Visit note: robot kits for schools and clubs

The customer runs beginners' robotics courses and wants a two-wheel robot car chassis, sold as a self-assembly kit. It is the driving base only. Pupils add their own controller, sensors and batteries, then rebuild it for each lesson. Expected volume is 3,000 a year.

What they need:
- Carry 0.3 kg of boards, sensors and cells.
- Run on 6 V from four AA cells. Their two-channel driver boards give 1.5 A peak a channel, and the driver leads end in two-pole JST PH sockets.
- Give 0.08 N m at each wheel at standstill, for pushing games.
- Reach at least 0.5 m/s on the level, loaded, and climb a 1 in 10 ramp.
- Turn round on the spot in a maze lane 300 mm wide.
- Cross the 1 mm joints between floor mats.
- The bare chassis must store in a tray 200 x 150 x 80 mm and weigh no more than 300 g.

What it must accept:
- An Arduino Uno on M3 screws or standoffs.
- A micro servo with a 23 x 12.2 mm body and screws 28 mm apart.
- Add-on modules on the 8 mm Makeblock hole grid, with M4 screws, in front and behind.

Use is indoors and dry, on smooth floors and mats. Pupils hold wheels still while the power is on, so that must not break anything mechanical. They build the kit with a screwdriver, a small spanner and a soldering iron, and must be able to take it apart again.

Our maker is a small kit factory working in sheet metal and plastics. Its brake bends no tighter than 1.5 mm inside, and it will open only small single-cavity moulds for this volume.

# The design

## What the lane, ramp and cells demand

The loaded robot weighs 0.3 kg plus about 0.25 kg of chassis, or 5.4 N. A 1 in 10 ramp takes 0.54 N of push, before rolling drag. The 300 mm lane rules out a steered axle, so each wheel gets its own motor, and opposite speeds spin the robot on the spot.

| Choice | Option | Result |
|---|---|---|
| Support | Four driven wheels | Two more 32 g motors and 26 g wheels, less a 14 g caster: about 350 g, too heavy |
| | Two wheels and a fixed skid | At friction 0.4 on a mat and 1.9 N load it drags 0.76 N; with ramp and tyres, 1.4 N against 1.2 N available |
| | **Two wheels and a ball caster** | Chosen: about 0.4 N drag, and no swivel to swing round on reversing |
| Gearing | 120:1 | 100 rpm, 0.34 m/s: too slow |
| | **48:1** | Chosen: 250 rpm unloaded |
| Frame | Moulded tray | Needs a mould for a body 174 mm long |
| | 1 mm steel tray | 184 g against 94 g: total about 340 g |
| | **1.5 mm aluminium tray** | Chosen |

## Keeping weight on the ball

The axle is 86.5 mm behind the front wall and the ball 10 mm behind it, so they stand 76.5 mm apart. With the payload at x = 56, the ball carries 2.9 x 30.5 / 76.5 = 1.2 N of it, plus about 0.7 N of chassis: 1.9 N. An axle under the middle of the deck would leave the ball almost none of the payload.

The farthest point from the turning centre is the front ear, 113.8 mm ahead and 45 mm out. That is 122 mm, so the robot sweeps a 245 mm circle.

## Motors that bolt flat to a wall

I buy TT gear motors: 6 V, 48:1, with 0.08 N m and 1.5 A at stall. On 65 mm wheels:

- Unloaded speed is 250 / 60 x π x 0.065 = 0.85 m/s.
- Stall push is 0.08 / 0.0325 = 2.5 N a wheel.
- At the 0.02 N m running torque, both wheels push 1.2 N. The ramp needs 0.54 N, the ball about 0.4 N and the tyres 0.1 N, so about 1.0 N.

Each motor lies forward of its shaft, inside a side wall. Two M3 screws 17.5 mm apart hold it. Stall torque loads them with only 80 / 17.5 = 4.6 N each. The gearbox carries the wheel, and the frame holds no bearing. With 2.7 N on a wheel, 14 mm outside the case, the acetal shaft sees 38 N mm. Its flatted section is at least 3.9 x 3.7 mm, which gives about 4 MPa.

## One folded tray

The deck is 114 x 90 mm, with walls 33 mm deep. The deck's top is 18 mm above the axle and the front flange's underside 15 mm below it. That leaves 5.2 mm over the 22.5 mm gearbox and 17.5 mm under the flange for the caster.

Strength is easy. Take 3 N in mid-deck over an 87 mm span, on a 30 mm strip that loses 12.5 mm to the centre hole: 65 N mm / 6.6 mm³ = 10 MPa, against about 190 MPa at yield. Sheet of 1.5 mm also gives the tapped M2.5 caster holes 3.3 turns.

The bends are 1.5 mm inside, the brake's limit. The outermost M3 holes therefore sit at least 5.8 mm inside the frame's outer faces, so that a 5.6 mm head lies flat. Six slits relieve the bends near some of the openings. The side walls run on into ears with M4 module holes.

## Wheels and caster

The hub's socket takes 7 mm of shaft. The flats drive it and four small crush ribs grip it, so no wheel screw is needed. The tyre's inner face stands 5 mm from the wall. A washer and screw head take 2.9 mm of that, leaving 2.1 mm.

The caster's 13 mm steel ball runs in an acetal cup. Two claws retain it, with their tips 2.5 mm above the floor.

## Pieces and how they are made

| Piece | Material | Process and what it asks |
|---|---|---|
| Frame | Aluminium 5052-H32 | Laser, brake, drill beside the bends, tap, tumble, blue anodise; open corners |
| Hub, 2 | ABS | Injection moulded; draft, gate under the tyre |
| Tyre, 2 | Natural rubber | Pressed on a loose core; bead must stretch off it |
| Caster base | Acetal | Injection moulded; windows for the pins that form the catches |
| Gear motors, ball, screws, nuts, wave washers, Uno spacers, tie, plugs with leads | – | Bought |

## Leads that can't reach the floor

Each motor has a red and a black 26 AWG lead, about 60 mm long, ending in a JST PH plug. One cable tie clamps both pairs to the front flange. The plugs rest against the flange's rear edge, which takes the push of plugging in; the tie takes the pull. Red goes to the lower tab on both motors, so like polarity drives straight. The driver leads come down through the servo window. With a servo fitted they need another opening, such as a 10.5 mm front corner hole.

## Wheels go on last

1. Screw the four Uno spacers to the deck, with their nuts below. Solder the leads and set each motor inside its wall.
2. Fit washers and screws from outside. Hold the nuts from the open underside and tighten to 0.12 N m, to spare the plastic case. The wave washers keep the screws tight as it settles.
3. Place the plugs and tie their leads.
4. Snap the ball into its base and screw the caster on from below.
5. Stretch the tyres over the hubs and press the wheels on, supporting the inner shaft ends. The wheels cover the motor screws, so they also come off first for service.

## Check against the brief

| Target | Verdict |
|---|---|
| Tray 200 x 150 x 80 mm | Met: 174 x 130 x 65 mm |
| 300 g | Met on estimate: 250 g |
| 0.3 kg payload | Met, with its centre ahead of the axle |
| 0.08 N m a wheel | Missed: the motor's rating gives it only at a full 6 V, and cells that sag with both motors stalled, at 3 A, give less. It needs a slower gearbox that still reaches 0.5 m/s, or the buyer's agreement to less torque |
| 6 V, 1.5 A a channel | Not shown: the rated stall current, 1.5 A, is the whole limit, and fresh cells or a stronger motor can exceed it. The slower gear motor must also draw less at stall |
| Held wheel breaks nothing | Met for screws and frame; wheel sockets and gear teeth to be tested. Heat is open: a stalled motor puts 6 x 1.5 = 9 W into its ABS case, and needs a resettable fuse that trips before the plastic softens |
| 0.5 m/s loaded | Met at a full 6 V: about 0.77 m/s. It takes (0.5 + 0.08) / 0.85 x 6 = 4.1 V at the motors, to be checked with tired cells and the buyer's driver |
| 1 in 10 ramp | Met by calculation: 1.0 N needed, 1.2 N available; to be tested on tired cells |
| 300 mm lane | Met: 245 mm |
| 1 mm mat joints | Claws clear them by 1.5 mm; the crossing is to be tested |
| Uno, micro servo, PH sockets | Met, but one of the Uno's nuts lies in the 5.2 mm gap over a gearbox, and the left tyre stands 7 mm above the Uno's board and blocks a straight USB plug. It needs 14 mm spacers with M3 x 20 screws, to be tried with a plug; until then that wheel comes off for programming |
| 8 mm grid, M4 | Met in front and behind; a four-hole module is to be tried on the rear ears |
| Pupils' tools, dismantling | Missed by the cable tie, which must be cut and replaced: a releasable one that passes the flange's 4.2 mm holes has to be found, and its clearance to the caster and its hold on a pulled plug tested. The rest is met; wheel pull-off, estimated at 25 to 70 N, to be tested |
| 3,000 a year, small single-cavity moulds | Met: at most 6,000 of any moulded piece |

Trade-offs I accept, save the two points marked open:

- **Nose lift.** The ball's 1.9 N at 76.5 mm resists 145 N mm. With the centre of mass about 55 mm up, a push above 2.6 N lifts the nose, and stall gives up to 4.9 N where the tyres grip. So the kit's leaflet has the controller take at least 0.5 s from rest to full speed, and as long to stop from reverse, which lifts the nose too. Either needs at most 0.55 x 0.77 / 0.5 = 0.85 N on top of about 0.5 N of drag. The leaflet also puts the cells well forward. A robot that pushes at stall can still lift its nose. For pushing games that is open: the rear flange needs a skid to limit the lift, clear of the mat joints.
- **Rear ears.** They slope at 25 degrees, so a module sits tilted. Holes paired vertically would put the two rows only 16 x cos 25° = 14.5 mm apart, and a square of four would not fit. The rows therefore lie 16 mm apart with their holes squarely opposite, and the ears reach 60 mm behind the axle to hold the end holes. The nearest hole's centre is only 3.6 mm beyond the tyre's edge, so a module thicker than 5 mm goes inside the ears, where it can't rub the tyre.
- **Low caster.** A step of 2.5 mm or more can strike the claws.
- **No encoders.** Straight running depends on two well-matched motors.
- **Anodising is no dependable insulation.** Boards need standoffs. An Uno screwed straight down can short the cells and burn a pupil, so four nylon spacers hold it 6 mm above the deck, where its solder points need about 3 mm. Their M3 x 12 screws and nuts are nylon too, and hold the Uno as well. A pupil who leaves the spacers out still runs the risk, so this too is open: the deck needs a tough insulating sheet fixed under the Uno.

The model below still has the tie that must be cut, the 48:1 gearbox and the 6 mm spacers. It has no motor fuses, rear skid or insulating sheet yet. Its release waits for these, for a releasable tie, for the taller spacers and for the motors' torque and stall current to be settled.

design.py (build123d, millimetres) builds the pieces and their assembly, and ends with product, the parts list, where each made piece names the folder of its shop programs. Its other words: bodies: what moves as one, the first standing still; joins: how the copies of a body hold; joints: a tree, each at 0 in the pose drawn; flexible: thin and springy; couples: gears, screws, belts and cables; rolls: how it runs on the floor; cables: drawn only; order: each copy with the way it comes from, and how far; show: about six seconds of the product at work; along: threaded on before the wire is fixed; in_place: wound, tied or threaded where it sits; carries: the load of its use; yearly: how many are made in a year; spec: the ratings, loads, sizes and flows of such a product; drives: what moves each axis; tools: tool points with their payload. Part 1 of 2:

FILE: design.py
"""Two-wheel robot chassis: a folded aluminium tray, two TT gear motors with wheels, and a ball caster.

x runs from the front wall to the rear, so the robot drives toward -x and its left side is -y.
"""
import math

from build123d import *


BOTH = (-1, 1)
UPRIGHT = (Align.CENTER, Align.CENTER, Align.MIN)

# Frame: z = 0 is the top of the deck
SHEET = 1.5
BEND_R = 1.5  # one thickness, for the brake
BEND_OUT = BEND_R + SHEET
FRAME_L, FRAME_W, WALL_H = 114, 90, 33
CORNER_RELIEF = 1  # radius at the deck's four corners
END_WALL_W = FRAME_W - 2 * SHEET - 1
SLIT_ANGLE = 50  # how much of a bend a relief slit takes out
FRONT_FLANGE_L, FRONT_FLANGE_R = 15.5, 5
REAR_FLANGE_L, REAR_FLANGE_W, REAR_FLANGE_R = 16, 48, 6
GRID, GRID_HOLE = 8, 4.2  # Makeblock grid for add-on modules, passing M4
SLOT_W = 3.5

# Deck
CENTRE_HOLE_X, CENTRE_HOLE_D = 56, 12.5
CORNER_HOLE_X, CORNER_HOLE_Y, CORNER_HOLE_D = 14.5, 35.3, 10.5
SERVO_X, SERVO_L, SERVO_W = 28.6, 24.3, 12.5  # SG90 micro servo
SERVO_SCREWS, SERVO_NOTCH = 28, 3.2
SERVO_BULGE, SERVO_BULGE_D = (23.3, -4.8), 7
SMALL_HOLE, CABLE_HOLE = 3.2, 6  # the small holes pass M3 screws and standoffs (ISO 273, fine)
M3_HEAD_D = 5.6  # ISO 7045
REAR_ROW_X, SIDE_ROW_Y = FRAME_L - BEND_OUT - M3_HEAD_D / 2, FRAME_W / 2 - BEND_OUT - M3_HEAD_D / 2
FRONT_ROW_X = 6.3
UNO_X, UNO_Y = REAR_ROW_X, -19.8  # the Arduino Uno's hole beside its supply jack
UNO_HOLES = [(UNO_X - back, UNO_Y + across) for back, across in ((0, 0), (48.3, 1.3), (5.1, 52.1), (33, 52.1))]
MODULE_HOLES = [*[(x, SIDE_ROW_Y) for x in (REAR_ROW_X, 61.8, 33.6)], (54.7, 24.7), (43, -26), (87, 18.4), (87, -4.8), (31.6, 18.2),
                (17.4, 18.7), (17.4, -18.7), (13.5, 12.4), (13.5, -12.4), *[(FRONT_ROW_X, y) for y in (-5, 0, 5)]]
CABLE_HOLES = [(95, 18.4), (107, -12), (23.6, 18), (95, -5.8)]
DECK_HOLES = [(CENTRE_HOLE_X, 0, CENTRE_HOLE_D), *[(CORNER_HOLE_X, s * CORNER_HOLE_Y, CORNER_HOLE_D) for s in BOTH],
              *[(x, y, SMALL_HOLE) for x, y in UNO_HOLES + MODULE_HOLES], *[(x, y, CABLE_HOLE) for x, y in CABLE_HOLES]]
FRONT_SLOT_Y = 23.7
# Slots: x and y of the middle, and length
LONG_SLOTS = [*[(29.6, s * 30.4, 13) for s in BOTH], (86.4, 0, 23.4), (86.4, -16.9, 23.4), (78.8, 17.5, 8.4), (54.7, 18.9, 11.2)]
CROSS_SLOTS = [*[(FRONT_ROW_X, s * FRONT_SLOT_Y, 18.2) for s in BOTH], (54.6, -24.4, 23.4)]
ARROW_X, ARROW_Y, ARROW_L, ARROW_W, ARROW_HEAD = 85, 33.4, 14, 2.3, 4.2

# Walls and ears
WALL_FRONT_X, WALL_REAR_X = 2, 112.5
EAR_X, EAR_R, EAR_BORE = -15.3, 12, 8
TAIL_X, TAIL_Z, TAIL_ANGLE = 124.3, -14.5, 25  # the rear ear's first column of holes, on its middle line
TAIL_END, TAIL_HALF, TAIL_R, TAIL_SLOT_W = 146.7, 13.3, 3, 3.2
CRANK_SLOT, CRANK_SLOT_W = [(14.5, -19.5), (14.5, -11.8), (26.5, -11.8)], 4
HOOK_WINDOW_L, HOOK_WINDOW_W = 8.5, 5.5
PEG_HOLE, SHAFT_HOLE = 4.5, 8
FACE_Z, SMILE_L, SMILE_SAG, SMILE_W = -17.5, 14.5, 2, 2  # the front wall's middle row
FACE_HOLES = [(s * k * GRID, FACE_Z + row * GRID) for s in BOTH for k, row in ((1, 1), (3, 1), (3, -1))]
REAR_HOLE_X = 105

# Running gear
AXLE_X, AXLE_DROP = 86.5, 18
TYRE_D, TYRE_W, WHEEL_GAP = 65, 15, 5
DECK_Z = TYRE_D / 2 + AXLE_DROP
FLANGE_Z = DECK_Z - WALL_H

# TT gear motor: z is the output shaft, +z the side on the wall, and the motor lies at -x
CASE_FRONT, CASE_BACK, CASE_W, CASE_T, CASE_WALL = -26, 11, 22.5, 18.8, 1.4
NECK_L, NECK_D, NECK_T = 11, 22.1, 17
LUG_X, LUG_W, LUG_T, LUG_HOLE = 13.8, 5.4, 2.8, 2.8
MOUNT_X, MOUNT_PITCH, MOUNT_HOLE = -20.5, 17.5, 3.2
PEG_X, PEG_D, PEG_H = -11, 4, 1.8
HOOK_X, HOOK_L, HOOK_H = -31.5, 3, 2.2
CASE_SCREW_X, CASE_SCREW_Y, CASE_SCREW_D, CASE_SCREW_L, CASE_SCREW_SEAT = -23.2, 5.3, 2, 12, 7.4
CASE_CORNER_R, CASE_BOSS_D, CASE_EDGE, SEAM = 4.5, 5, 0.4, 0.15
SHAFT_D, SHAFT_FLATS, SHAFT_OUT, SHAFT_PLAY = 5.4, 3.7, 9, 0.1
SHAFT_BORE_D, SHAFT_BORE_L = 1.8, 7
STRAP_W, STRAP_T, STRAP_PAD_W, STRAP_RAMP = 5.2, 0.75, 7.6, 3.5
CASE_ROOM = CASE_T / 2 - CASE_WALL
MOTOR_Y = (FRAME_W - CASE_T) / 2 - SHEET

# Gear train, 8:32 x 9:36 x 18:27 x 15:30 = 48:1, back and forth between one pin and the output shaft
MODULE, PRESSURE_ANGLE, SHIFT, BACKLASH = 0.5, 20, 0.3, 0.1
PINION_Z, CROWN_Z, CROWN_PINION_Z, SECOND_Z, SECOND_PINION_Z, THIRD_Z, THIRD_PINION_Z, OUTPUT_Z = 8, 32, 9, 36, 18, 27, 15, 30
PIN_X, PIN_D, PIN_L = -MODULE * (THIRD_PINION_Z + OUTPUT_Z) / 2, 2, 17.4
CROWN_BACK, CROWN_FACE, CROWN_TIP, CROWN_RING = -3.9, -2.8, -1.8, (7.5, 8.35)
PINION_L, PINION_FIT = 4, 0.04
SECOND_AT, THIRD_AT, OUTPUT_AT, GEAR_W, END_PLAY = -1.2, 2.9, 5.4, 2.2, 0.1

# Size 130 motor
CAN_D, CAN_FLATS, CAN_L, CAN_WALL, CAP_L = 20.1, 15.1, 20, 0.5, 5
BOSS_D, BOSS_H, BUSH_D, BUSH_L = 6.1, 1.6, 4.5, 1.5
ROTOR_SHAFT_D, ROTOR_D, ROTOR_L, ROTOR_X, COMMUTATOR_D = 2, 13, 10, -35.5, 3.2
POLES, POLE_W, POLE_SHOE, POLE_GAP, AIR_GAP = 3, 2, 1, 1.6, 0.4
COIL_W, COIL_H, COIL_END = 5.4, 2.2, 1.8
CAP_LUG_W, CAP_LUG_L = 4, 2.2
TAB_Y, TAB_W, TAB_T, TAB_OUT = 5, 1.8, 0.3, 2.4
TAB_EYE = (CAN_FLATS - TAB_W) / 2 + TAB_OUT
CAN_END = CASE_FRONT - CAN_L
CAP_END = CAN_END - CAP_L
TAB_X = CAN_END - CAP_L / 2
ROTOR_END = CAP_END - BOSS_H - STRAP_T - 0.3  # the shaft's tip stands out through the strap
FRONT_BUSH_X, REAR_BUSH_X = CASE_FRONT + BOSS_H - CAN_WALL - BUSH_L, CAP_END - BOSS_H / 2

# Hub and tyre: z = 0 is the side toward the frame
RIM_D, RIM_BORE, LIP_BORE, BAND_H = 54, 50, 49, 0.8
DISC_T, DISC_FLAT_D, DISC_TOP, DISC_EDGE_R, DISC_EDGE = 2.4, 14, 14, 22.5, 10.6
HUB_BOSS_D, HUB_BOSS_OUT, HUB_HOLE, LEAD_IN, ROOT_R = 10.4, 4.5, 3, 0.4, 0.8
SOCKET_PLAY, SOCKET_DRAFT = 0.06, 0.5  # the play is at the socket's floor; its flats drive
SOCKET_FIT = 0.15  # four crush ribs grip the shaft's round sides; the wheel goes on and comes off with 25 to 70 N
CRUSH_R, CRUSH_ANGLE, CRUSH_L, CRUSH_RAMP = 0.5, 22, 3, 1.5  # at the socket's floor, each behind a ramp
SOCKET_FLOOR = SHAFT_OUT - SHEET - WHEEL_GAP
OPENINGS, OPENING_R, OPENING_W, OPENING_OUT, OPENING_IN = 8, 16, 6.8, 4, 4.9
OPENING_DRAFT, COLLAR_END, COLLAR_T, OPENING_BLEND = 4, 4.5, 1.2, 0.8  # the teardrops go right through, as deep tubes
RIB_L, RIB_T, RIB_FOOT = 4, 1.2, 2
WEB_FOOT, WEB_T, WEB_RING_R = 7, 1, 13.7
TYRE_STRETCH, TYRE_WALL = 1.5, 2.7  # the beads' bore is so much under the rim
BLOCKS, TREAD_DEPTH, SHOULDER = 28, 0.9, 1.6
GROOVE_W, BLOCK_L, SIPE_L, POCKET_W, POCKET_L, RING_GROOVE_W = 1.4, 4.4, 1.8, 2.8, 3, 0.7
BLOCK_CORNER, SIPE_LEAN, RING_FLANK = 1.1, 0.4, 30

# Caster: z = 0 is the face on the flange, and +z points to the floor
CASTER_X, CASTER_PITCH, CASTER_HOLE = 10, 40, 2.8
CASTER_THREAD, CASTER_THREAD_PITCH = 2.5, 0.45  # the front flange is tapped M2.5, 3.3 turns, so the caster needs no nuts
CASTER_TAPPED = [(CASTER_X, s * CASTER_PITCH / 2) for s in BOTH]
BALL_D, BALL_PLAY = 13, 0.1
BALL_Z = FLANGE_Z - BALL_D / 2
CUP_R = BALL_D / 2 + BALL_PLAY
DIAMOND_W, DIAMOND_L, DIAMOND_TIP_R, DIAMOND_SIDE_R, PLATE_T = 25.4, 75, 6, 14, 3
COUNTERBORE_D, COUNTERBORE_H = 5.4, 1.4
MOUND_R, MOUND_TOP_R, MOUND_H, CASTER_WALL, ROOM_H = 11.3, 7.3, 7.8, 2, 4.2
FINGER_W, POST_T, POST_H = 4.2, 4.2, 14.5
CLAW_H, CLAW_FOOT_R, CLAW_TIP_R, CLAW_BOW, CATCH = 15, 10.8, 7.7, 0.8, 0.35
CATCH_R = BALL_D / 2 - CATCH
CATCH_Z = BALL_Z + math.sqrt(CUP_R ** 2 - CATCH_R ** 2)
DRAFT, EDGE_R = 1, 0.4
SHUT_OFF = 3  # draft of the claws' sides and their windows, where the mould's core pins shut on its cavity
SHUT_SLOPE, WINDOW_R = math.tan(math.radians(SHUT_OFF)), CUP_R - 2.4

# Leads about 60 long, the tie that clamps them to the front flange, and their plugs, which face the open tray
LEAD_D = 1.2
TIE_W, TIE_T, TIE_HEAD_W, TIE_HEAD_H = 2.5, 0.9, 4.3, 3.2
PLUG_L, PLUG_W, PLUG_H, PLUG_PITCH, PLUG_KEY = 6.85, 5.8, 4.5, 2, 0.8  # JST PHR-2
PLUG_Y, PLUG_LEAD_Z = 3.1, 1.5  # these leave room for a socket's wall between the two plugs, and above the caster
LEAD_Z, TIE_FRONT = FLANGE_Z + SHEET + LEAD_D / 2, CASTER_X - TIE_W / 2

MOTOR_SCREW_L, CASTER_SCREW_L = 30, 5
UNO_SCREW_L, SPACER_D, SPACER_H = 12, 6, 6  # nylon, to keep the Uno's solder points off the deck; one screw ends 0.75 above a gearbox
WASHER_D, WASHER_BORE, WASHER_T = 7, 3.2, 0.5  # wave washers behind the wheels keep the motor screws tight as the case settles

# Bends: middle of the bend's axis, the way the wall faces, up or down, and length
DECK_HALF_W = FRAME_W / 2 - BEND_OUT
SIDE_BEND_L = FRAME_L - 2 * (BEND_OUT + CORNER_RELIEF)
END_BEND_L = 2 * (DECK_HALF_W - CORNER_RELIEF)
BENDS = {
    "front flange": ((BEND_OUT, 0, BEND_OUT - WALL_H), (-1, 0, 0), -1, END_WALL_W),
    "rear flange": ((FRAME_L - BEND_OUT, 0, BEND_OUT - WALL_H), (1, 0, 0), -1, REAR_FLANGE_W),
    "front": ((BEND_OUT, 0, -BEND_OUT), (-1, 0, 0), 1, END_BEND_L),
    "rear": ((FRAME_L - BEND_OUT, 0, -BEND_OUT), (1, 0, 0), 1, END_BEND_L),
    "left": ((FRAME_L / 2, -DECK_HALF_W, -BEND_OUT), (0, -1, 0), 1, SIDE_BEND_L),
    "right": ((FRAME_L / 2, DECK_HALF_W, -BEND_OUT), (0, 1, 0), 1, SIDE_BEND_L),
}
# Relief slits: bend, place from its middle (in x or y), and length
SLITS = [*[("front", s * FRONT_SLOT_Y, 16) for s in BOTH], ("front", 0, 13.4), ("rear", -26.3, 9.6), ("rear", 36.7, 4.6), ("right", -4.5, 21.5)]


def deck_sketch(holes=DECK_HOLES):
    flat_l = FRAME_L - 2 * BEND_OUT
    with BuildSketch() as deck:
        with Locations((FRAME_L / 2, 0)):
            Rectangle(flat_l, 2 * DECK_HALF_W)
            with GridLocations(flat_l, 2 * DECK_HALF_W, 2, 2):
                Circle(CORNER_RELIEF, mode=Mode.SUBTRACT)
        for x, y, d in (*holes, (*SERVO_BULGE, SERVO_BULGE_D)):
            with Locations((x, y)):
                Circle(d / 2, mode=Mode.SUBTRACT)
        for slots, angle in ((LONG_SLOTS, 0), (CROSS_SLOTS, 90)):
            for x, y, length in slots:
                with Locations((x, y)):
                    SlotOverall(length, SLOT_W, rotation=angle, mode=Mode.SUBTRACT)
        with Locations((SERVO_X, 0)):
            Rectangle(SERVO_L, SERVO_W, mode=Mode.SUBTRACT)
            SlotCenterToCenter(SERVO_SCREWS, SERVO_NOTCH, mode=Mode.SUBTRACT)
        with Locations(*[(ARROW_X, s * ARROW_Y) for s in BOTH]):
            Polygon((0, 0), (ARROW_HEAD, -ARROW_HEAD / 2), (ARROW_HEAD, -ARROW_W / 2), (ARROW_L, -ARROW_W / 2), (ARROW_L, ARROW_W / 2),
                    (ARROW_HEAD, ARROW_W / 2), (ARROW_HEAD, ARROW_HEAD / 2), align=None, mode=Mode.SUBTRACT)
    return deck.sketch


def side_wall_sketch():
    """In x and z, with the round ear in front and the slanted ear behind."""
    slope = math.tan(math.radians(TAIL_ANGLE))
    step = GRID * math.cos(math.radians(TAIL_ANGLE))
    ear_z = EAR_R - WALL_H

    def tail(x, above):
        return x, TAIL_Z + (x - TAIL_X) * slope + above

    knee = TAIL_X + (TAIL_HALF - WALL_H - TAIL_Z) / slope
    with BuildLine() as crank:
        FilletPolyline(*CRANK_SLOT, radius=CRANK_SLOT_W / 2 + 0.5)
    with BuildSketch() as wall:
        with BuildLine():
            Polyline((EAR_X, -WALL_H), (knee, -WALL_H), tail(TAIL_END, -TAIL_HALF), tail(TAIL_END, TAIL_HALF), tail(WALL_REAR_X, TAIL_HALF),
                     (WALL_REAR_X, -BEND_OUT), (WALL_FRONT_X, -BEND_OUT), (WALL_FRONT_X, ear_z + EAR_R), (EAR_X, ear_z + EAR_R))
            ThreePointArc((EAR_X, ear_z + EAR_R), (EAR_X - EAR_R, ear_z), (EAR_X, -WALL_H))
        make_face()
        fillet(wall.vertices().group_by(Axis.X)[-1], TAIL_R)
        with Locations((EAR_X, ear_z)):
            Circle(EAR_BORE / 2, mode=Mode.SUBTRACT)
            with PolarLocations(GRID, 8):
                Circle(GRID_HOLE / 2, mode=Mode.SUBTRACT)
        # Two rows, 2 * GRID apart square to the middle line
        with Locations(*[tail(TAIL_X + step * (k - s * slope), s * GRID ** 2 / step) for k in range(3) for s in BOTH]):
            Circle(GRID_HOLE / 2, mode=Mode.SUBTRACT)
        with Locations(tail(TAIL_X + step, 0)):
            SlotCenterToCenter(2 * GRID, TAIL_SLOT_W, rotation=TAIL_ANGLE, mode=Mode.SUBTRACT)
        SlotArc(crank.wire(), CRANK_SLOT_W, mode=Mode.SUBTRACT)
        # TT gear motor: two screws, the strap's hook, the peg and the shaft
        with Locations(*[(AXLE_X + MOUNT_X, s * MOUNT_PITCH / 2 - AXLE_DROP) for s in BOTH]):
            Circle(MOUNT_HOLE / 2, mode=Mode.SUBTRACT)
        with Locations((AXLE_X + HOOK_X, -AXLE_DROP)):
            SlotOverall(HOOK_WINDOW_L, HOOK_WINDOW_W, mode=Mode.SUBTRACT)
        for x, d in ((PEG_X, PEG_HOLE), (0, SHAFT_HOLE)):
            with Locations((AXLE_X + x, -AXLE_DROP)):
                Circle(d / 2, mode=Mode.SUBTRACT)
    return wall.sketch


def front_wall_sketch(holes=FACE_HOLES):
    """In y and z."""
    with BuildLine() as smile:
        SagittaArc((-SMILE_L / 2, 0), (SMILE_L / 2, 0), -SMILE_SAG)
    with BuildSketch() as wall:
        with Locations((0, -WALL_H / 2)):
            Rectangle(END_WALL_W, WALL_H - 2 * BEND_OUT)
        with Locations(*holes):
            Circle(GRID_HOLE / 2, mode=Mode.SUBTRACT)
        with Locations(*[(s * 2 * GRID, FACE_Z) for s in BOTH]):
            SlotArc(smile.edge(), SMILE_W, mode=Mode.SUBTRACT)
    return wall.sketch


def rear_wall_sketch():
    """In y and z: it narrows to its flange."""
    top, foot = -BEND_OUT, BEND_OUT - WALL_H
    with BuildSketch() as wall:
        Polygon((-REAR_FLANGE_W / 2, foot), (REAR_FLANGE_W / 2, foot), (END_BEND_L / 2, top), (-END_BEND_L / 2, top), align=None)
    return wall.sketch


def front_flange_sketch():
    with BuildSketch() as flange:
        with Locations((BEND_OUT, 0)):
            Rectangle(FRONT_FLANGE_L - BEND_OUT, END_WALL_W, align=(Align.MIN, Align.CENTER))
        fillet(flange.vertices().group_by(Axis.X)[-1], FRONT_FLANGE_R)
        with Locations(*[(CASTER_X, s * k * GRID) for s in BOTH for k in (1, 4)]):
            Circle(GRID_HOLE / 2, mode=Mode.SUBTRACT)
    return flange.sketch


def rear_flange_sketch():
    with BuildSketch() as flange:
        with Locations((FRAME_L - BEND_OUT, 0)):
            Rectangle(REAR_FLANGE_L - BEND_OUT, REAR_FLANGE_W, align=(Align.MAX, Align.CENTER))
        fillet(flange.vertices().group_by(Axis.X)[0], REAR_FLANGE_R)
        with Locations(*[(REAR_HOLE_X, s * GRID) for s in BOTH]):
            Circle(GRID_HOLE / 2, mode=Mode.SUBTRACT)
    return flange.sketch


def bend_sketch(name, angle=90, along=0):
    """The section through a bend, or through so many degrees of its middle."""
    middle, out, up, _ = BENDS[name]
    origin = Vector(middle) + Vector(abs(out[1]), abs(out[0]), 0) * along
    with BuildSketch(Plane(origin, x_dir=out, z_dir=Vector(out).cross(Vector(0, 0, up)))) as section:
        with BuildLine():
            inside = CenterArc((0, 0), BEND_R, 45 - angle / 2, angle)
            outside = CenterArc((0, 0), BEND_OUT, 45 - angle / 2, angle)
            Line(inside @ 0, outside @ 0)
            Line(inside @ 1, outside @ 1)
        make_face()
    return section.sketch


def make_frame():
    with BuildPart() as frame:
        extrude(deck_sketch(), SHEET, dir=(0, 0, -1))
        for name, (*_, length) in BENDS.items():
            extrude(bend_sketch(name), length / 2, both=True)
        for side in BOTH:
            extrude(Plane.XZ.offset(side * FRAME_W / 2) * side_wall_sketch(), SHEET, dir=(0, side, 0))
        extrude(Plane.YZ * front_wall_sketch(), SHEET, dir=(1, 0, 0))
        extrude(Plane.YZ.offset(FRAME_L) * rear_wall_sketch(), SHEET, dir=(-1, 0, 0))
        for flange in (front_flange_sketch(), rear_flange_sketch()):
            extrude(Plane.XY.offset(-WALL_H) * flange, SHEET, dir=(0, 0, 1))
        for name, along, length in SLITS:
            extrude(bend_sketch(name, SLIT_ANGLE, along), length / 2, both=True, mode=Mode.SUBTRACT)
        with Locations(*[(x, y, SHEET - WALL_H) for x, y in CASTER_TAPPED]):
            Hole(CASTER_THREAD / 2, SHEET)
    return frame.part


def flatted_sketch(d, flats):
    """A circle with two flats that face +y and -y."""
    with BuildSketch() as section:
        Circle(d / 2)
        Rectangle(d + 1, flats, mode=Mode.INTERSECT)
    return section.sketch


def disc_underside(r):
    """Height of the cone that forms the inner face of the hub's disc."""
    fall = (DISC_TOP - DISC_EDGE) / (DISC_EDGE_R - DISC_FLAT_D / 2)
    return DISC_TOP - DISC_T - (r - DISC_FLAT_D / 2) * fall


def opening_funnel(wall, top):
    """Half an ellipse toward the rim and a longer half toward the boss, widening toward the outside."""
    with BuildPart() as funnel:
        for z in (COLLAR_END, top):
            grow = wall + (z - COLLAR_END) * math.tan(math.radians(OPENING_DRAFT))
            with BuildSketch(Plane.XY.offset(z)):
                with BuildLine():
                    EllipticalCenterArc((0, 0), OPENING_OUT + grow, OPENING_W / 2 + grow, start_angle=-90, arc_size=180)
                    EllipticalCenterArc((0, 0), OPENING_IN + grow, OPENING_W / 2 + grow, start_angle=90, arc_size=180)
                make_face()
        loft()
    return funnel.part


def collars_and_webs():
    """Behind the hub's disc: a collar round each opening, tied by webs to the boss and to its neighbours."""
    root = HUB_BOSS_D / 2 - 1
    with BuildPart() as backing:
        with BuildSketch(Plane.XY.offset(WEB_FOOT)):
            Circle(WEB_RING_R + WEB_T / 2)
            Circle(WEB_RING_R - WEB_T / 2, mode=Mode.SUBTRACT)
            with PolarLocations(root, OPENINGS):
                Rectangle(WEB_RING_R - root, WEB_T, align=(Align.MIN, Align.CENTER))
        extrude(amount=DISC_TOP - WEB_FOOT, taper=-DRAFT)
        with PolarLocations(OPENING_R, OPENINGS):
            add(opening_funnel(COLLAR_T, DISC_TOP))
        with BuildSketch(Plane.XZ):
            Polygon((root + 0.5, 0), (RIM_BORE / 2, 0), *[(r, disc_underside(r) + DISC_T / 2) for r in (RIM_BORE / 2, root + 0.5)], align=None)
        revolve(axis=Axis.Z, mode=Mode.INTERSECT)
    return backing.part


def make_hub():
    rim, bore, lip, boss = RIM_D / 2, RIM_BORE / 2, LIP_BORE / 2, HUB_BOSS_D / 2
    band = rim + BAND_H  # between the tyre's beads, to keep it on
    lean, bead = 0.2, TYRE_WALL + 0.1  # draft over a wall's height; the seat of each tyre bead
    with BuildPart() as hub:
        with BuildSketch(Plane.XZ) as section:
            with BuildLine():
                Polyline((DISC_FLAT_D / 2, DISC_TOP), (HUB_HOLE / 2, DISC_TOP), (HUB_HOLE / 2 - lean, SOCKET_FLOOR), (0, SOCKET_FLOOR),
                         (0, -HUB_BOSS_OUT), (boss - lean / 2, -HUB_BOSS_OUT),
                         (boss + lean / 2, disc_underside(boss + lean / 2)), (bore - lean, disc_underside(bore - lean)), (bore, 0),
                         (rim - LEAD_IN, 0), (rim, LEAD_IN), (rim + 0.05, bead),
                         (band - 0.1, bead + 0.3), (band, TYRE_W / 2), (band - 0.1, TYRE_W - bead - 0.3),
                         (rim + 0.05, TYRE_W - bead), (rim, TYRE_W - LEAD_IN), (rim - LEAD_IN, TYRE_W), (lip, TYRE_W), (lip - 0.5, DISC_EDGE + 1.2))
                SagittaArc((lip - 0.5, DISC_EDGE + 1.2), (DISC_EDGE_R, DISC_EDGE), 0.35)
                Line((DISC_EDGE_R, DISC_EDGE), (DISC_FLAT_D / 2, DISC_TOP))
            make_face()
            roots = [v for v in section.vertices() if abs(v.Y - disc_underside(v.X)) < 0.01]
            fillet(roots, ROOT_R)
        revolve(axis=Axis.Z)
        # Teardrop openings, each a funnel through a collar, blended into the outer face
        add(collars_and_webs())
        with PolarLocations(OPENING_R, OPENINGS):
            add(opening_funnel(0, TYRE_W), mode=Mode.SUBTRACT)
        dish = max(hub.faces(), key=lambda face: (len(face.inner_wires()), face.bounding_box().min.Z))
        fillet([edge for edge in dish.edges() if edge.geom_type == GeomType.BSPLINE], OPENING_BLEND)
        # Gussets between rim and disc
        rib_top = disc_underside(bore) + 1
        with BuildSketch(Plane.XY.offset(RIB_FOOT)):
            with Locations((bore + 0.3, 0)):
                Rectangle(1.2, RIB_T - lean)
        with BuildSketch(Plane.XY.offset(rib_top)):
            with Locations((bore + 0.9, 0)):
                Rectangle(RIB_L + 0.9, RIB_T, align=(Align.MAX, Align.CENTER))
        rib = loft(mode=Mode.PRIVATE)
        with PolarLocations(0, OPENINGS):
            add(rib)
        # Socket for the TT gear motor's shaft, 5.4 with flats 3.7 apart
        socket = flatted_sketch(SHAFT_D + SOCKET_PLAY, SHAFT_FLATS + SOCKET_PLAY)
        extrude(Plane.XY.offset(SOCKET_FLOOR) * socket, -HUB_BOSS_OUT - SOCKET_FLOOR - LEAD_IN, taper=-SOCKET_DRAFT, mode=Mode.SUBTRACT)
        chamfer(hub.edges().group_by(Axis.Z)[0], LEAD_IN)
        with BuildPart(mode=Mode.PRIVATE) as crush_rib:
            with Locations((0, 0, SOCKET_FLOOR - CRUSH_L)):
                Cylinder(CRUSH_R, CRUSH_L + LEAD_IN, align=UPRIGHT)
                Cone(CRUSH_R / 2, CRUSH_R, CRUSH_RAMP, align=(Align.CENTER, Align.CENTER, Align.MAX))
        for side in BOTH:
            with PolarLocations((SHAFT_D - SOCKET_FIT) / 2 + CRUSH_R, 2, start_angle=side * CRUSH_ANGLE):
                add(crush_rib.part)
    return hub.part


def make_tyre():
    top, bore, middle = TYRE_D / 2, (RIM_D - TYRE_STRETCH) / 2, TYRE_W / 2
    floor = top - TREAD_DEPTH
    ring_floor = floor + 0.2
    with BuildPart() as tyre:
        with BuildSketch(Plane.XZ) as section:
            with Locations((bore, 0)):
                Rectangle(top - bore, TYRE_W, align=Align.MIN)
            fillet(section.vertices().group_by(Axis.X)[-1], SHOULDER)
            chamfer(section.vertices().group_by(Axis.X)[0], TYRE_STRETCH / 2)
            with Locations((bore, middle)):  # hollow between its beads
                RectangleRounded(2 * (top - TYRE_WALL - bore), TYRE_W - 2 * TYRE_WALL, ROOT_R, mode=Mode.SUBTRACT)
            with Locations((ring_floor, middle)):
                Rectangle(2, GROOVE_W, align=(Align.MIN, Align.CENTER), mode=Mode.SUBTRACT)
            # A ring groove on each side; its outer flank slopes, so that the blocks slip out from under the mould's rib
            ring = [(ring_floor, BLOCK_L), (top + 1, BLOCK_L - (top + 1 - ring_floor) * math.tan(math.radians(RING_FLANK))),
                    (top + 1, BLOCK_L + RING_GROOVE_W), (ring_floor, BLOCK_L + RING_GROOVE_W)]
            for corners in (ring, [(r, TYRE_W - z) for r, z in reversed(ring)]):
                Polygon(*corners, align=None, mode=Mode.SUBTRACT)
        revolve(axis=Axis.Z)
        # Each shoulder: U-shaped blocks, parted by grooves that run out as sipes; the two rows are staggered
        with BuildSketch(Plane.YZ.offset(floor)):
            half, flare, end = GROOVE_W / 2, GROOVE_W / 2 + BLOCK_CORNER, BLOCK_L + RING_GROOVE_W / 2
            Polygon((-half, 0), (half, 0), (half, end - BLOCK_CORNER), (flare, end), (half, end), (half + SIPE_LEAN, BLOCK_L + SIPE_L),
                    (SIPE_LEAN, BLOCK_L + SIPE_L), (-half, end), (-flare, end), (-half, end - BLOCK_CORNER), align=None)
        groove = extrude(amount=2, mode=Mode.PRIVATE)
        with BuildSketch(Plane.YZ.offset(floor)):
            RectangleRounded(POCKET_W, 2 * POCKET_L, 0.5)
        pocket = extrude(amount=2, mode=Mode.PRIVATE)
        half_pitch = 180 / BLOCKS
        rows = (Location(), Location((0, 0, TYRE_W), (180, 0, half_pitch)))
        cuts = [row * Rot(Z=k * half_pitch) * (pocket if k % 2 else groove) for row in rows for k in range(2 * BLOCKS)]
        add(cuts, mode=Mode.SUBTRACT)
    return tyre.part


def claw_band():
    """The drafted slice along y in which the caster's two claws lie."""
    with BuildPart() as band:
        with BuildSketch():
            Rectangle(FINGER_W + 2 * BALL_Z * SHUT_SLOPE, 3 * MOUND_R)
        extrude(amount=CLAW_H + 1, taper=SHUT_OFF)
    return band.part


def caster_hollow():
    """The room under the mound, and the windows through which the mould forms the claws' catches"""
    dome = CUP_R + CASTER_WALL
    with BuildPart() as hollow:
        with BuildSketch(Plane.XZ):
            with BuildLine():
                Polyline((CUP_R, BALL_Z), (CUP_R + 0.2, 0), (WINDOW_R - CATCH_Z * SHUT_SLOPE, 0), (WINDOW_R, CATCH_Z), (CATCH_R, CATCH_Z))
                RadiusArc((CATCH_R, CATCH_Z), (CUP_R, BALL_Z), CUP_R)
            make_face()
        revolve(axis=Axis.Z)
        add(claw_band(), mode=Mode.INTERSECT)
        with BuildSketch(Plane.XZ) as room:
            Polygon((0, 0), (dome, 0), (dome - 0.2, PLATE_T / 2), (CUP_R - 0.4, ROOM_H), (0, ROOM_H), align=None)
            with Locations((0, BALL_Z)):
                Circle(dome, mode=Mode.SUBTRACT)
            fillet([v for v in room.vertices() if v.X > 1 and v.Y > 1], EDGE_R)
        revolve(axis=Axis.Z)
    return hollow.part


def make_caster_base():
    root = PLATE_T - 1  # posts and claws start inside the plate
    with BuildPart() as base:
        with BuildSketch() as plate:
            Polygon((DIAMOND_W / 2, 0), (0, DIAMOND_L / 2), (-DIAMOND_W / 2, 0), (0, -DIAMOND_L / 2), align=None)
            fillet([v for v in plate.vertices() if abs(v.X) < 0.01], DIAMOND_TIP_R)
            fillet([v for v in plate.vertices() if abs(v.Y) < 0.01], DIAMOND_SIDE_R)
        extrude(amount=PLATE_T, taper=DRAFT)
        fillet(base.edges().group_by(Axis.Z)[-1], EDGE_R)
        with BuildSketch(Plane.XZ):
            with BuildLine():
                Polyline((MOUND_TOP_R, MOUND_H), (0, MOUND_H), (0, PLATE_T), (MOUND_R, PLATE_T))
                TangentArc((MOUND_TOP_R, MOUND_H), (MOUND_R, PLATE_T), tangent=(0.15, -1))
            make_face()
        revolve(axis=Axis.Z)
        with Locations((0, 0, BALL_Z)):
            Sphere(CUP_R, mode=Mode.SUBTRACT)
        # Two posts guide the ball fore and aft
        with BuildPart(mode=Mode.PRIVATE) as post:
            with BuildSketch(Plane.XY.offset(root)):
                Rectangle(POST_T, FINGER_W)
            extrude(amount=POST_H - root, taper=DRAFT)
            fillet(post.edges() - post.edges().group_by(Axis.Z)[0], EDGE_R)
        with GridLocations(2 * (CUP_R + BALL_PLAY) + POST_T, 0, 2, 1):
            add(post.part)
        # Two claws reach past its equator, each with a lead-in above the catch
        with BuildPart(mode=Mode.PRIVATE) as claws:
            with BuildSketch(Plane.XZ) as claw:
                with BuildLine():
                    Polyline((CLAW_FOOT_R, root), (CATCH_R, root), (CATCH_R, CATCH_Z), (CUP_R, CLAW_H), (CLAW_TIP_R, CLAW_H))
                    SagittaArc((CLAW_TIP_R, CLAW_H), (CLAW_FOOT_R, root), CLAW_BOW)
                make_face()
                fillet(claw.vertices().group_by(Axis.Y)[-1].sort_by(Axis.X)[-1], EDGE_R)
            revolve(axis=Axis.Z)
            add(claw_band(), mode=Mode.INTERSECT)
        add(claws.part)
        add(caster_hollow(), mode=Mode.SUBTRACT)
        with Locations(*[(0, s * CASTER_PITCH / 2, PLATE_T) for s in BOTH]):
            CounterBoreHole(CASTER_HOLE / 2, COUNTERBORE_D / 2, COUNTERBORE_H)
    return base.part


# The TT gear motor is bought whole; its parts are drawn in the unit's coordinates.

def can_sketch(x, grow=0):
    return Plane.YZ.offset(x) * flatted_sketch(CAN_D + 2 * grow, CAN_FLATS + 2 * grow)


def along_motor(x):
    """A place on the motor's axis, with z toward the gearbox."""
    return Plane.YZ.offset(x).location


def case_half(side):
    """The half on the wall (side 1) or the inner half (side -1)."""
    length, middle = CASE_BACK - CASE_FRONT, (CASE_BACK + CASE_FRONT) / 2
    mounts = [(MOUNT_X, s * MOUNT_PITCH / 2) for s in BOTH]
    screws = [(CASE_SCREW_X, s * CASE_SCREW_Y) for s in BOTH]
    with BuildPart() as case:
        with BuildSketch() as outline:
            with Locations((middle, 0)):
                Rectangle(length, CASE_W)
            fillet(outline.vertices().group_by(Axis.X)[-1], CASE_CORNER_R)
        extrude(amount=side * CASE_T / 2)
        chamfer(case.edges().group_by(Axis.Z)[-1 if side > 0 else 0], CASE_EDGE)
        chamfer(case.edges().group_by(Axis.Z)[0 if side > 0 else -1], SEAM)
        with BuildSketch():
            with Locations((middle, 0)):
                RectangleRounded(length - 2 * CASE_WALL, CASE_W - 2 * CASE_WALL, CASE_CORNER_R - CASE_WALL)
            with Locations(*mounts, *screws):
                Circle(CASE_BOSS_D / 2, mode=Mode.SUBTRACT)
        extrude(amount=side * CASE_ROOM, mode=Mode.SUBTRACT)
        with BuildSketch():
            with Locations((LUG_X, 0)):
                Circle(LUG_W / 2)
                Rectangle(LUG_X - CASE_BACK + 0.5, LUG_W, align=(Align.MAX, Align.CENTER))
                Circle(LUG_HOLE / 2, mode=Mode.SUBTRACT)
        extrude(amount=side * LUG_T / 2)
        # The neck holds the can by its flats, and carries the strap's hook
        with BuildSketch(Plane.YZ.offset(CASE_FRONT + 0.5)):
            add(flatted_sketch(NECK_D, NECK_T))
            with Locations((0, side * CASE_W / 2)):
                Rectangle(CASE_W, CASE_W, mode=Mode.INTERSECT)
        extrude(amount=-NECK_L - 0.5)
        extrude(can_sketch(CASE_FRONT, 0.03), -NECK_L, mode=Mode.SUBTRACT)
        with Locations(along_motor(CASE_FRONT)):
            Cylinder(BOSS_D / 2 + 0.05, BOSS_H + 0.3, align=UPRIGHT, mode=Mode.SUBTRACT)
        with BuildSketch(Plane.XZ):
            foot, tip = side * NECK_T / 2, side * (NECK_T / 2 + HOOK_H)
            Polygon((HOOK_X - HOOK_L / 2, foot), (HOOK_X + HOOK_L / 2, foot), (HOOK_X + HOOK_L / 2, tip), (HOOK_X - HOOK_L / 6, tip), align=None)
        extrude(amount=HOOK_L / 2, both=True)
        if side > 0:
            with Locations((PEG_X, 0, CASE_T / 2)):
                Cylinder(PEG_D / 2, PEG_H, align=UPRIGHT)
            chamfer(case.edges().group_by(Axis.Z)[-1], 0.3)
            with Locations(*[(x, y, CASE_SCREW_SEAT) for x, y in screws]):
                Cylinder(CASE_SCREW_D - 0.1, CASE_T, align=UPRIGHT, mode=Mode.SUBTRACT)
        else:  # posts under the crown and the second gear
            with BuildSketch(Plane.XY.offset(-CASE_ROOM)):
                Circle(SHAFT_D / 2 + CASE_WALL)
                with Locations((PIN_X, 0)):
                    Circle(CROWN_RING[1] + 0.9, mode=Mode.SUBTRACT)
            extrude(amount=CASE_ROOM + SECOND_AT - END_PLAY)
            with Locations((PIN_X, 0, -CASE_ROOM)):
                Cylinder(PIN_D / 2 + CASE_WALL, CASE_ROOM + CROWN_BACK - END_PLAY, align=UPRIGHT)
        with Locations((PIN_X, 0)):
            Cylinder(PIN_D / 2, PIN_L, mode=Mode.SUBTRACT)
        with Locations(*screws):
            Cylinder(CASE_SCREW_D / 2, 2 * CASE_SCREW_SEAT, mode=Mode.SUBTRACT)
        with Locations(*mounts):
            Hole(MOUNT_HOLE / 2)
        Hole((SHAFT_D + SHAFT_PLAY) / 2)
    return case.part


def make_outer_case():
    return case_half(1)


def make_inner_case():
    return case_half(-1)


def make_strap():
    neck, can, end = NECK_T / 2 + 0.03, CAN_FLATS / 2 + 0.03, CAP_END - BOSS_H
    neck_end, pad_end = CASE_FRONT - NECK_L, HOOK_X + HOOK_L + 0.5
    with BuildPart() as strap:
        with BuildSketch(Plane.XZ):
            for grow, mode in ((STRAP_T, Mode.ADD), (0, Mode.SUBTRACT)):
                half = [(pad_end, neck + grow), (neck_end - 0.4, neck + grow), (neck_end - STRAP_RAMP, can + grow), (end - grow, can + grow)]
                with BuildSketch(mode=mode) as loop:
                    Polygon(*half, *[(x, -z) for x, z in reversed(half)], align=None)
                    fillet(loop.vertices().group_by(Axis.X)[0], 3 + grow)
        extrude(amount=STRAP_W / 2, both=True)
        with Locations(*[((pad_end + neck_end) / 2, 0, s * (neck + STRAP_T / 2)) for s in BOTH]):
            Box(pad_end - neck_end, STRAP_PAD_W, STRAP_T)
        with Locations((HOOK_X + HOOK_L / 2, 0)):
            Box(HOOK_L + 2, HOOK_L + 0.6, CASE_W, align=(Align.MAX, Align.CENTER, Align.CENTER), mode=Mode.SUBTRACT)
        with Locations(along_motor(end)):
            Hole(ROTOR_SHAFT_D / 2 + 0.3)
    return strap.part


def make_can():
    with BuildPart() as can:
        extrude(can_sketch(CASE_FRONT), -CAN_L)
        fillet(can.edges().group_by(Axis.X)[-1], 0.8)
        extrude(can_sketch(CASE_FRONT - CAN_WALL, -CAN_WALL), -CAN_L, mode=Mode.SUBTRACT)
        with Locations(along_motor(CASE_FRONT)):
            Cylinder(BOSS_D / 2, BOSS_H, align=UPRIGHT)
            Cylinder(BUSH_D / 2, 2 * (BOSS_H - CAN_WALL), mode=Mode.SUBTRACT)
            Hole(ROTOR_SHAFT_D / 2 + 0.3)
        with Locations((CAN_END, 0)):  # notches for the cap's lugs
            Box(2 * CAP_LUG_L, CAN_D + 1, CAP_LUG_W, mode=Mode.SUBTRACT)
    return can.part


def make_magnet():
    """Ferrite arc"""
    with BuildPart() as magnet:
        with BuildSketch(Plane.YZ.offset(ROTOR_X)):
            add(flatted_sketch(CAN_D - 2 * CAN_WALL, ROTOR_D - 0.5))
            Circle(ROTOR_D / 2 + AIR_GAP, mode=Mode.SUBTRACT)
            with Locations((3.5, 0)):
                Rectangle(CAN_D, CAN_D, align=(Align.MIN, Align.CENTER), mode=Mode.INTERSECT)
        extrude(amount=ROTOR_L / 2 + 1, both=True)
    return magnet.part


def brush_sketch(side):
    """A leaf that lies on the commutator and runs out through the cap's inner flat as the solder tab."""
    leaf, tab, bend = side * COMMUTATOR_D / 2, side * TAB_Y, -ROTOR_D / 2 + 1.5
    t, tip = side * TAB_T, -CAN_FLATS / 2 - TAB_OUT
    with BuildSketch(Plane.YZ.offset(TAB_X)) as strip:
        Polygon((leaf, 1.5), (leaf, bend), (tab - t / 2, bend), (tab - t / 2, tip), (tab + t / 2, tip), (tab + t / 2, bend + TAB_T),
                (leaf + t, bend + TAB_T), (leaf + t, 1.5), align=None)
    return strip.sketch


def make_brush():
    with BuildPart() as brush:
        extrude(brush_sketch(1), TAB_W / 2, both=True)
        with Locations(Plane.XZ.offset(-TAB_Y)):
            with Locations((TAB_X, -TAB_EYE)):
                Cylinder(0.45, 1, mode=Mode.SUBTRACT)
    return brush.part


def make_end_cap():
    with BuildPart() as cap:
        extrude(can_sketch(CAN_END), -CAP_L)
        fillet(cap.edges().group_by(Axis.X)[0], 1.6)
        extrude(can_sketch(CAN_END, -CAN_WALL), CAP_LUG_L)
        with BuildSketch(Plane.YZ.offset(CAN_END + CAP_LUG_L)):
            Circle(CAN_D / 2 + 0.3)
            Rectangle(CAN_D + 1, CAP_LUG_W, mode=Mode.INTERSECT)
            with GridLocations(CAN_D + 0.6, 0, 2, 1):
                Circle(0.8, mode=Mode.SUBTRACT)
        extrude(amount=1 - CAP_LUG_L - CAP_L)
        extrude(can_sketch(CAP_END + 1.2, -1.4), CAP_L + CAP_LUG_L, mode=Mode.SUBTRACT)
        with Locations(along_motor(CAP_END - BOSS_H)):
            Cylinder(BOSS_D / 2 + 1.2, BOSS_H, align=UPRIGHT)
            Hole(ROTOR_SHAFT_D / 2 + 0.3)
        with Locations(along_motor(REAR_BUSH_X)):
            Cylinder(BUSH_D / 2, CAP_L, align=UPRIGHT, mode=Mode.SUBTRACT)
        for side in BOTH:
            extrude(brush_sketch(side), TAB_W / 2, both=True, mode=Mode.SUBTRACT)
    return cap.part


def make_bush():
    """Oiled sintered bronze"""
    with BuildPart() as bush:
        Cylinder(BUSH_D / 2, BUSH_L, align=UPRIGHT)
        Hole(ROTOR_SHAFT_D / 2 + 0.02)
    return bush.part


def make_rotor():
    """Shaft and three-pole stack of laminations, as one solid"""
    with BuildPart() as rotor:
        with BuildSketch(Plane.YZ.offset(ROTOR_X)):
            Circle(ROTOR_D / 2)
            Circle(ROTOR_D / 2 - POLE_SHOE, mode=Mode.SUBTRACT)
            with PolarLocations(ROTOR_D / 2, POLES, start_angle=180 / POLES):
                Rectangle(4 * POLE_SHOE, POLE_GAP, mode=Mode.SUBTRACT)
            with PolarLocations(0, POLES):
                Rectangle((ROTOR_D - POLE_SHOE) / 2, POLE_W, align=(Align.MIN, Align.CENTER))
            Circle(COMMUTATOR_D / 2 + 0.4)
        extrude(amount=ROTOR_L / 2, both=True)
        with BuildSketch(Plane.YZ.offset(ROTOR_END)):
            Circle(ROTOR_SHAFT_D / 2)
        extrude(amount=PIN_X - CROWN_RING[0] - ROTOR_END)
        with BuildSketch(Plane.YZ.offset(ROTOR_X)):  # thrust sleeve behind the front bush
            Circle(COMMUTATOR_D / 2)
        extrude(amount=FRONT_BUSH_X - END_PLAY - ROTOR_X)
    return rotor.part


def make_winding():
    """Three coils and the commutator's three insulated segments, as one solid"""
    with BuildPart() as winding:
        with BuildSketch(Plane.XZ.offset(-COMMUTATOR_D / 2 - 0.9)):
            with Locations((ROTOR_X, 0)):
                RectangleRounded(ROTOR_L + 2 * COIL_END, COIL_W, COIL_END)
                Rectangle(ROTOR_L, POLE_W, mode=Mode.SUBTRACT)
        coil = extrude(amount=-COIL_H, mode=Mode.PRIVATE)
        add([Rot(X=360 / POLES * k) * coil for k in range(POLES)])
        with BuildSketch(Plane.YZ.offset(ROTOR_X - ROTOR_L / 2 - 1)):
            Circle(COMMUTATOR_D)
        extrude(amount=-1.4)
        with BuildSketch(Plane.YZ.offset(REAR_BUSH_X + BUSH_L + END_PLAY)):
            Circle(COMMUTATOR_D / 2)
        extrude(until=Until.NEXT)
        with Locations(along_motor(ROTOR_X)):
            Hole(ROTOR_SHAFT_D / 2)
    return winding.part


def gear_sketch(teeth, shift, gap_at=None):
    """An involute gear with a tooth on +x, or with a gap at the angle given."""
    pitch_r, alpha = MODULE * teeth / 2, math.radians(PRESSURE_ANGLE)
    base, root, tip = pitch_r * math.cos(alpha), pitch_r + MODULE * (shift - 1.25), pitch_r + MODULE * (shift + 1)
    thick = MODULE * (math.pi / 2 + 2 * shift * math.tan(alpha)) - BACKLASH / 2
    start = 0 if gap_at is None else math.radians(gap_at + 180 / teeth)
    low = max(base, root)

    def flank(tooth, side, r):
        roll = math.acos(min(base / r, 1))
        half = thick / (2 * pitch_r) + math.tan(alpha) - alpha - math.tan(roll) + roll
        angle = start + 2 * math.pi * tooth / teeth + side * half
        return r * math.cos(angle), r * math.sin(angle)

    with BuildLine() as tooth:
        for side in BOTH:
            ThreePointArc(*[flank(0, side, r) for r in (low, (low + tip) / 2, tip)])
        Line(flank(0, -1, tip), flank(0, 1, tip))
        radii = [low, root] if root < low else [low]
        Polyline(*[flank(0, 1, r) for r in radii], *[flank(1, -1, r) for r in reversed(radii)])
    with BuildSketch() as gear:
        make_face([edge.rotate(Axis.Z, 360 * k / teeth) for k in range(teeth) for edge in tooth.edges()])
    return gear.sketch


def make_pinion():
    with BuildPart() as pinion:
        extrude(Plane.YZ.offset(PIN_X - CROWN_RING[0] + 0.1) * gear_sketch(PINION_Z, SHIFT), -PINION_L)
        with Locations(along_motor(PIN_X)):
            Hole((ROTOR_SHAFT_D - PINION_FIT) / 2, depth=CASE_W)
    return pinion.part


def make_crown_gear():
    inner, outer = CROWN_RING
    tip_w = 0.25
    foot_w = tip_w + 2 * (CROWN_TIP - CROWN_FACE) * math.tan(math.radians(PRESSURE_ANGLE))
    with BuildPart() as crown:
        with BuildSketch(Plane.XY.offset(CROWN_BACK)):
            Circle(outer + 0.05)
        extrude(amount=CROWN_FACE - CROWN_BACK)
        with BuildSketch(Plane.YZ.offset(inner)):
            Polygon((-foot_w / 2, CROWN_FACE), (foot_w / 2, CROWN_FACE), (tip_w / 2, CROWN_TIP), (-tip_w / 2, CROWN_TIP), align=None)
        tooth = extrude(amount=outer - inner, mode=Mode.PRIVATE)
        with PolarLocations(0, CROWN_Z, start_angle=180 / CROWN_Z):
            add(tooth)
        extrude(Plane.XY.offset(CROWN_FACE) * gear_sketch(CROWN_PINION_Z, SHIFT), THIRD_AT - END_PLAY - CROWN_FACE)
        Hole((PIN_D + SHAFT_PLAY) / 2)
    return crown.part


def make_second_gear():
    """It runs free on the output shaft."""
    with BuildPart() as gear:
        extrude(Plane.XY.offset(SECOND_AT) * gear_sketch(SECOND_Z, -SHIFT, gap_at=180), GEAR_W)
        extrude(Plane.XY.offset(SECOND_AT) * gear_sketch(SECOND_PINION_Z, 0, gap_at=180), OUTPUT_AT - END_PLAY - SECOND_AT)
        Hole((SHAFT_D + SHAFT_PLAY) / 2)
    return gear.part


def make_third_gear():
    with BuildPart() as gear:
        extrude(Plane.XY.offset(THIRD_AT) * gear_sketch(THIRD_Z, 0), GEAR_W)
        extrude(Plane.XY.offset(THIRD_AT) * gear_sketch(THIRD_PINION_Z, SHIFT), CASE_ROOM - END_PLAY - THIRD_AT)
        Hole((PIN_D + SHAFT_PLAY) / 2)
    return gear.part


def make_output_gear():
    """One moulding with the double shaft."""
    with BuildPart() as gear:
        extrude(flatted_sketch(SHAFT_D, SHAFT_FLATS), CASE_T / 2 + SHAFT_OUT, both=True)
        chamfer(gear.edges().group_by(Axis.Z)[0] + gear.edges().group_by(Axis.Z)[-1], 0.3)
        Cylinder(SHAFT_D / 2, CASE_T + 1)
        extrude(Plane.XY.offset(OUTPUT_AT) * gear_sketch(OUTPUT_Z, -SHIFT, gap_at=180), CASE_ROOM - END_PLAY - OUTPUT_AT)
        with Locations(*[(0, 0, s * (CASE_T / 2 + SHAFT_OUT)) for s in BOTH]):
            Cylinder(SHAFT_BORE_D / 2, 2 * SHAFT_BORE_L, mode=Mode.SUBTRACT)
    return gear.part


def make_gear_pin():
    with BuildPart() as pin:
        Cylinder(PIN_D / 2, PIN_L)
        chamfer(pin.edges().filter_by(GeomType.CIRCLE), 0.2)
    return pin.part


def pan_screw(d, length, head_d, head_h):
    with BuildPart() as screw:
        with BuildSketch(Plane.XZ):
            with BuildLine():
                Polyline((0.28 * head_d, head_h), (0, head_h), (0, -length), (0.38 * d, -length), (d / 2, 0.12 * d - length),
                         (d / 2, 0), (head_d / 2, 0), (head_d / 2, 0.45 * head_h))
                SagittaArc((head_d / 2, 0.45 * head_h), (0.28 * head_d, head_h), -0.04 * head_d)
            make_face()
        revolve(axis=Axis.Z)
        for plane in (Plane.XZ, Plane.YZ):  # cross recess
            with BuildSketch(plane):
                Polygon((-0.1 * d, 0.3 * head_h), (0.1 * d, 0.3 * head_h), (d / 2, head_h), (-d / 2, head_h), align=None)
            extrude(amount=0.11 * d, both=True, mode=Mode.SUBTRACT)
    return screw.part


def hex_nut(d, flats, height):
    with BuildPart() as nut:
        with BuildSketch():
            Circle(flats / math.sqrt(3))
        extrude(amount=height)
        chamfer(nut.edges().filter_by(GeomType.CIRCLE), 0.07 * flats)
        with BuildSketch():
            RegularPolygon(flats / 2, 6, major_radius=False)
            Circle(d / 2, mode=Mode.SUBTRACT)
        extrude(amount=height, mode=Mode.INTERSECT)
    return nut.part


def make_case_screw():
    return pan_screw(CASE_SCREW_D, CASE_SCREW_L, 3.5, 1.5)

def make_motor_screw():
    return pan_screw(3, MOTOR_SCREW_L, M3_HEAD_D, 2.4)


def make_motor_nut():
    return hex_nut(3, 5.5, 2.4)


def make_uno_screw():
    return pan_screw(3, UNO_SCREW_L, M3_HEAD_D, 2.4)


def make_uno_spacer():
    with BuildPart() as spacer:
        Cylinder(SPACER_D / 2, SPACER_H, align=UPRIGHT)
        Hole(SMALL_HOLE / 2)
    return spacer.part


def make_motor_washer():
    """DIN 137, pressed flat at 0.12 N m, which is all that the plastic case bears."""
    with BuildPart() as washer:
        Cylinder(WASHER_D / 2, WASHER_T, align=UPRIGHT)
        Hole(WASHER_BORE / 2)
    return washer.part


def make_caster_screw():
    """Tightened to 0.1 N m: 200 N, which the acetal bears, and a fifth of what strips the flange's thread."""
    return pan_screw(CASTER_THREAD, CASTER_SCREW_L, 5, 2.1)


def make_ball():
    with BuildPart() as ball:
        Sphere(BALL_D / 2)
    return ball.part


def make_cable_tie():
    """Through the flange's two inner holes and over the four leads; z = 0 is the flange's top, and the lower run lies in the caster's hollow."""
    leg = GRID - math.sqrt(GRID_HOLE ** 2 - TIE_W ** 2) / 2
    leads = PLUG_Y + (PLUG_PITCH + LEAD_D) / 2
    with BuildPart() as tie:
        with BuildSketch(Plane.YZ) as loop:
            for grow, mode in ((TIE_T, Mode.ADD), (0, Mode.SUBTRACT)):
                half = [(leg + grow, -SHEET - grow), (leg + grow, grow / 2), (leads + grow / 3, LEAD_D + grow)]
                Polygon(*half, *[(-y, z) for y, z in reversed(half)], align=None, mode=mode)
            fillet(loop.vertices().group_by(Axis.Y)[0], TIE_T)
        extrude(amount=TIE_W / 2, both=True)
        with Locations((0, leg + TIE_T)):  # the ratchet head
            Box(TIE_HEAD_W, TIE_HEAD_W, TIE_HEAD_H, align=UPRIGHT)
    return tie.part


def make_plug():
    """JST PHR-2 housing with its key rib, and at -x the end of its twin lead, as far as the tie clamps it."""
    body_h = PLUG_H - PLUG_KEY
    with BuildPart() as plug:
        with Locations((PLUG_L / 2, 0, -PLUG_LEAD_Z)):
            Box(PLUG_L, PLUG_W - 1.2, body_h, align=UPRIGHT)
            with Locations((0.5 - PLUG_L / 2, 0)):
                Box(1, PLUG_W, body_h, align=UPRIGHT)
            with Locations((1, 0)):
                Box(PLUG_L - 2, 1, PLUG_H, align=UPRIGHT)
        with Locations(*[(PLUG_L, s * PLUG_PITCH / 2) for s in BOTH]):
            Box(8, 0.8, 0.8, mode=Mode.SUBTRACT)
        with BuildSketch(Plane.YZ):
            SlotCenterToCenter(PLUG_PITCH, LEAD_D)
        extrude(amount=TIE_FRONT - FRONT_FLANGE_L)
    return plug.part


SIDES = {"left": -1, "right": 1}
UNITS = [Location((AXLE_X, side * MOTOR_Y, TYRE_D / 2), (-90 * side, 0, 0)) for side in SIDES.values()]
ON_PIN = Pos(PIN_X, 0, 0)
ON_SHAFT = Pos(0, 0, CASE_T / 2 + SHEET + WHEEL_GAP)
BRUSHES = [Location(), Location((2 * TAB_X, 0, 0), (0, 0, 180))]
BUSHES = [along_motor(FRONT_BUSH_X), along_motor(REAR_BUSH_X)]
MOUNTS = [unit * Pos(MOUNT_X, s * MOUNT_PITCH / 2, 0) for unit in UNITS for s in BOTH]
CASTER = Location((CASTER_X, 0, FLANGE_Z), (180, 0, 0))
CASTER_HOLES = [CASTER * Pos(0, s * CASTER_PITCH / 2, 0) for s in BOTH]

if __name__ == "__main__":
    hub, tyre, outer_case, inner_case, strap = make_hub(), make_tyre(), make_outer_case(), make_inner_case(), make_strap()
    can, magnet, end_cap, brush, bush = make_can(), make_magnet(), make_end_cap(), make_brush(), make_bush()
    rotor, winding, pinion, crown_gear, gear_pin = make_rotor(), make_winding(), make_pinion(), make_crown_gear(), make_gear_pin()
    second_gear, third_gear, output_gear, case_screw = make_second_gear(), make_third_gear(), make_output_gear(), make_case_screw()
    motor_screw, motor_nut, caster_screw = make_motor_screw(), make_motor_nut(), make_caster_screw()
    motor_washer, plug = make_motor_washer(), make_plug()
    uno_spacer, uno_screw = make_uno_spacer(), make_uno_screw()
    assembly = Compound(children=[
        Pos(0, 0, DECK_Z) * make_frame(),  # Frame-1
        *[unit * ON_SHAFT * hub for unit in UNITS],  # Hub
        *[unit * ON_SHAFT * tyre for unit in UNITS],  # Tyre
        CASTER * make_caster_base(),  # Caster base-1
        CASTER * Pos(0, 0, BALL_Z) * make_ball(),  # Ball-1
        *[hole * Pos(0, 0, PLATE_T - COUNTERBORE_H) * caster_screw for hole in CASTER_HOLES],  # Caster screw
        *[hole * Pos(0, 0, CASE_T / 2 + SHEET) * motor_washer for hole in MOUNTS],  # Motor washer
        *[hole * Pos(0, 0, CASE_T / 2 + SHEET + WASHER_T) * motor_screw for hole in MOUNTS],  # Motor screw
        *[hole * Location((0, 0, -CASE_T / 2), (180, 0, 0)) * motor_nut for hole in MOUNTS],  # Motor nut
        *[Pos(x, y, DECK_Z) * uno_spacer for x, y in UNO_HOLES],  # Uno spacer
        *[Pos(x, y, DECK_Z + SPACER_H) * uno_screw for x, y in UNO_HOLES],  # Uno screw
        *[Location((x, y, DECK_Z - SHEET), (180, 0, 0)) * motor_nut for x, y in UNO_HOLES],  # Uno nut
        *[unit * outer_case for unit in UNITS],  # Outer case
        *[unit * inner_case for unit in UNITS],  # Inner case
        *[unit * Pos(CASE_SCREW_X, s * CASE_SCREW_Y, CASE_SCREW_SEAT) * case_screw for unit in UNITS for s in BOTH],  # Case screw
        *[unit * strap for unit in UNITS],  # Strap
        *[unit * can for unit in UNITS],  # Motor can
        *[unit * Rot(X=angle) * magnet for unit in UNITS for angle in (0, 180)],  # Magnet
        *[unit * end_cap for unit in UNITS],  # End cap
        *[unit * place * brush for unit in UNITS for place in BRUSHES],  # Brush
        *[unit * place * bush for unit in UNITS for place in BUSHES],  # Bush
        *[unit * rotor for unit in UNITS],  # Rotor
        *[unit * winding for unit in UNITS],  # Winding
        *[unit * pinion for unit in UNITS],  # Pinion
        *[unit * ON_PIN * gear_pin for unit in UNITS],  # Gear pin
        *[unit * ON_PIN * crown_gear for unit in UNITS],  # Crown gear
        *[unit * second_gear for unit in UNITS],  # Second gear
        *[unit * ON_PIN * third_gear for unit in UNITS],  # Third gear
        *[unit * output_gear for unit in UNITS],  # Output gear
        Pos(CASTER_X, 0, FLANGE_Z + SHEET) * make_cable_tie(),  # Cable tie-1
        *[Pos(FRONT_FLANGE_L, side * PLUG_Y, LEAD_Z) * plug for side in SIDES.values()],  # Plug
    ])

GEAR_MOTOR = "TT gear motor 1:48, 6 V, 250 rpm, 1.5 A stalled, shaft on both sides"
# Its parts: copies in one unit, material, finish, grams each
GEAR_MOTOR_PARTS = {
    "Outer case": (1, "ABS", "#f5d820 plastic", 3.4),
    "Inner case": (1, "ABS", "#f5d820 plastic", 3.5),
    "Case screw": (2, "steel", "zinc steel", 0.4),
    "Strap": (1, "PC", "clear", 0.3),
    "Motor can": (1, "steel", "zinc steel", 5.2),
    "Magnet": (2, "ferrite", "dark grey paint", 2.2),
    "End cap": (1, "PA6", "black plastic", 1),
    "Brush": (2, "phosphor bronze", "brass", 0.06),
    "Bush": (2, "sintered bronze", "bronze", 0.1),
    "Rotor": (1, "steel", "steel", 6),
    "Winding": (1, "copper", "copper", 3),
    "Pinion": (1, "acetal (POM)", "white plastic", 0.1),
    "Gear pin": (1, "steel", "steel", 0.4),
    "Crown gear": (1, "acetal (POM)", "white plastic", 0.5),
    "Second gear": (1, "acetal (POM)", "white plastic", 0.9),
    "Third gear": (1, "acetal (POM)", "white plastic", 0.6),
    "Output gear": (1, "acetal (POM)", "white plastic", 1.5),
}
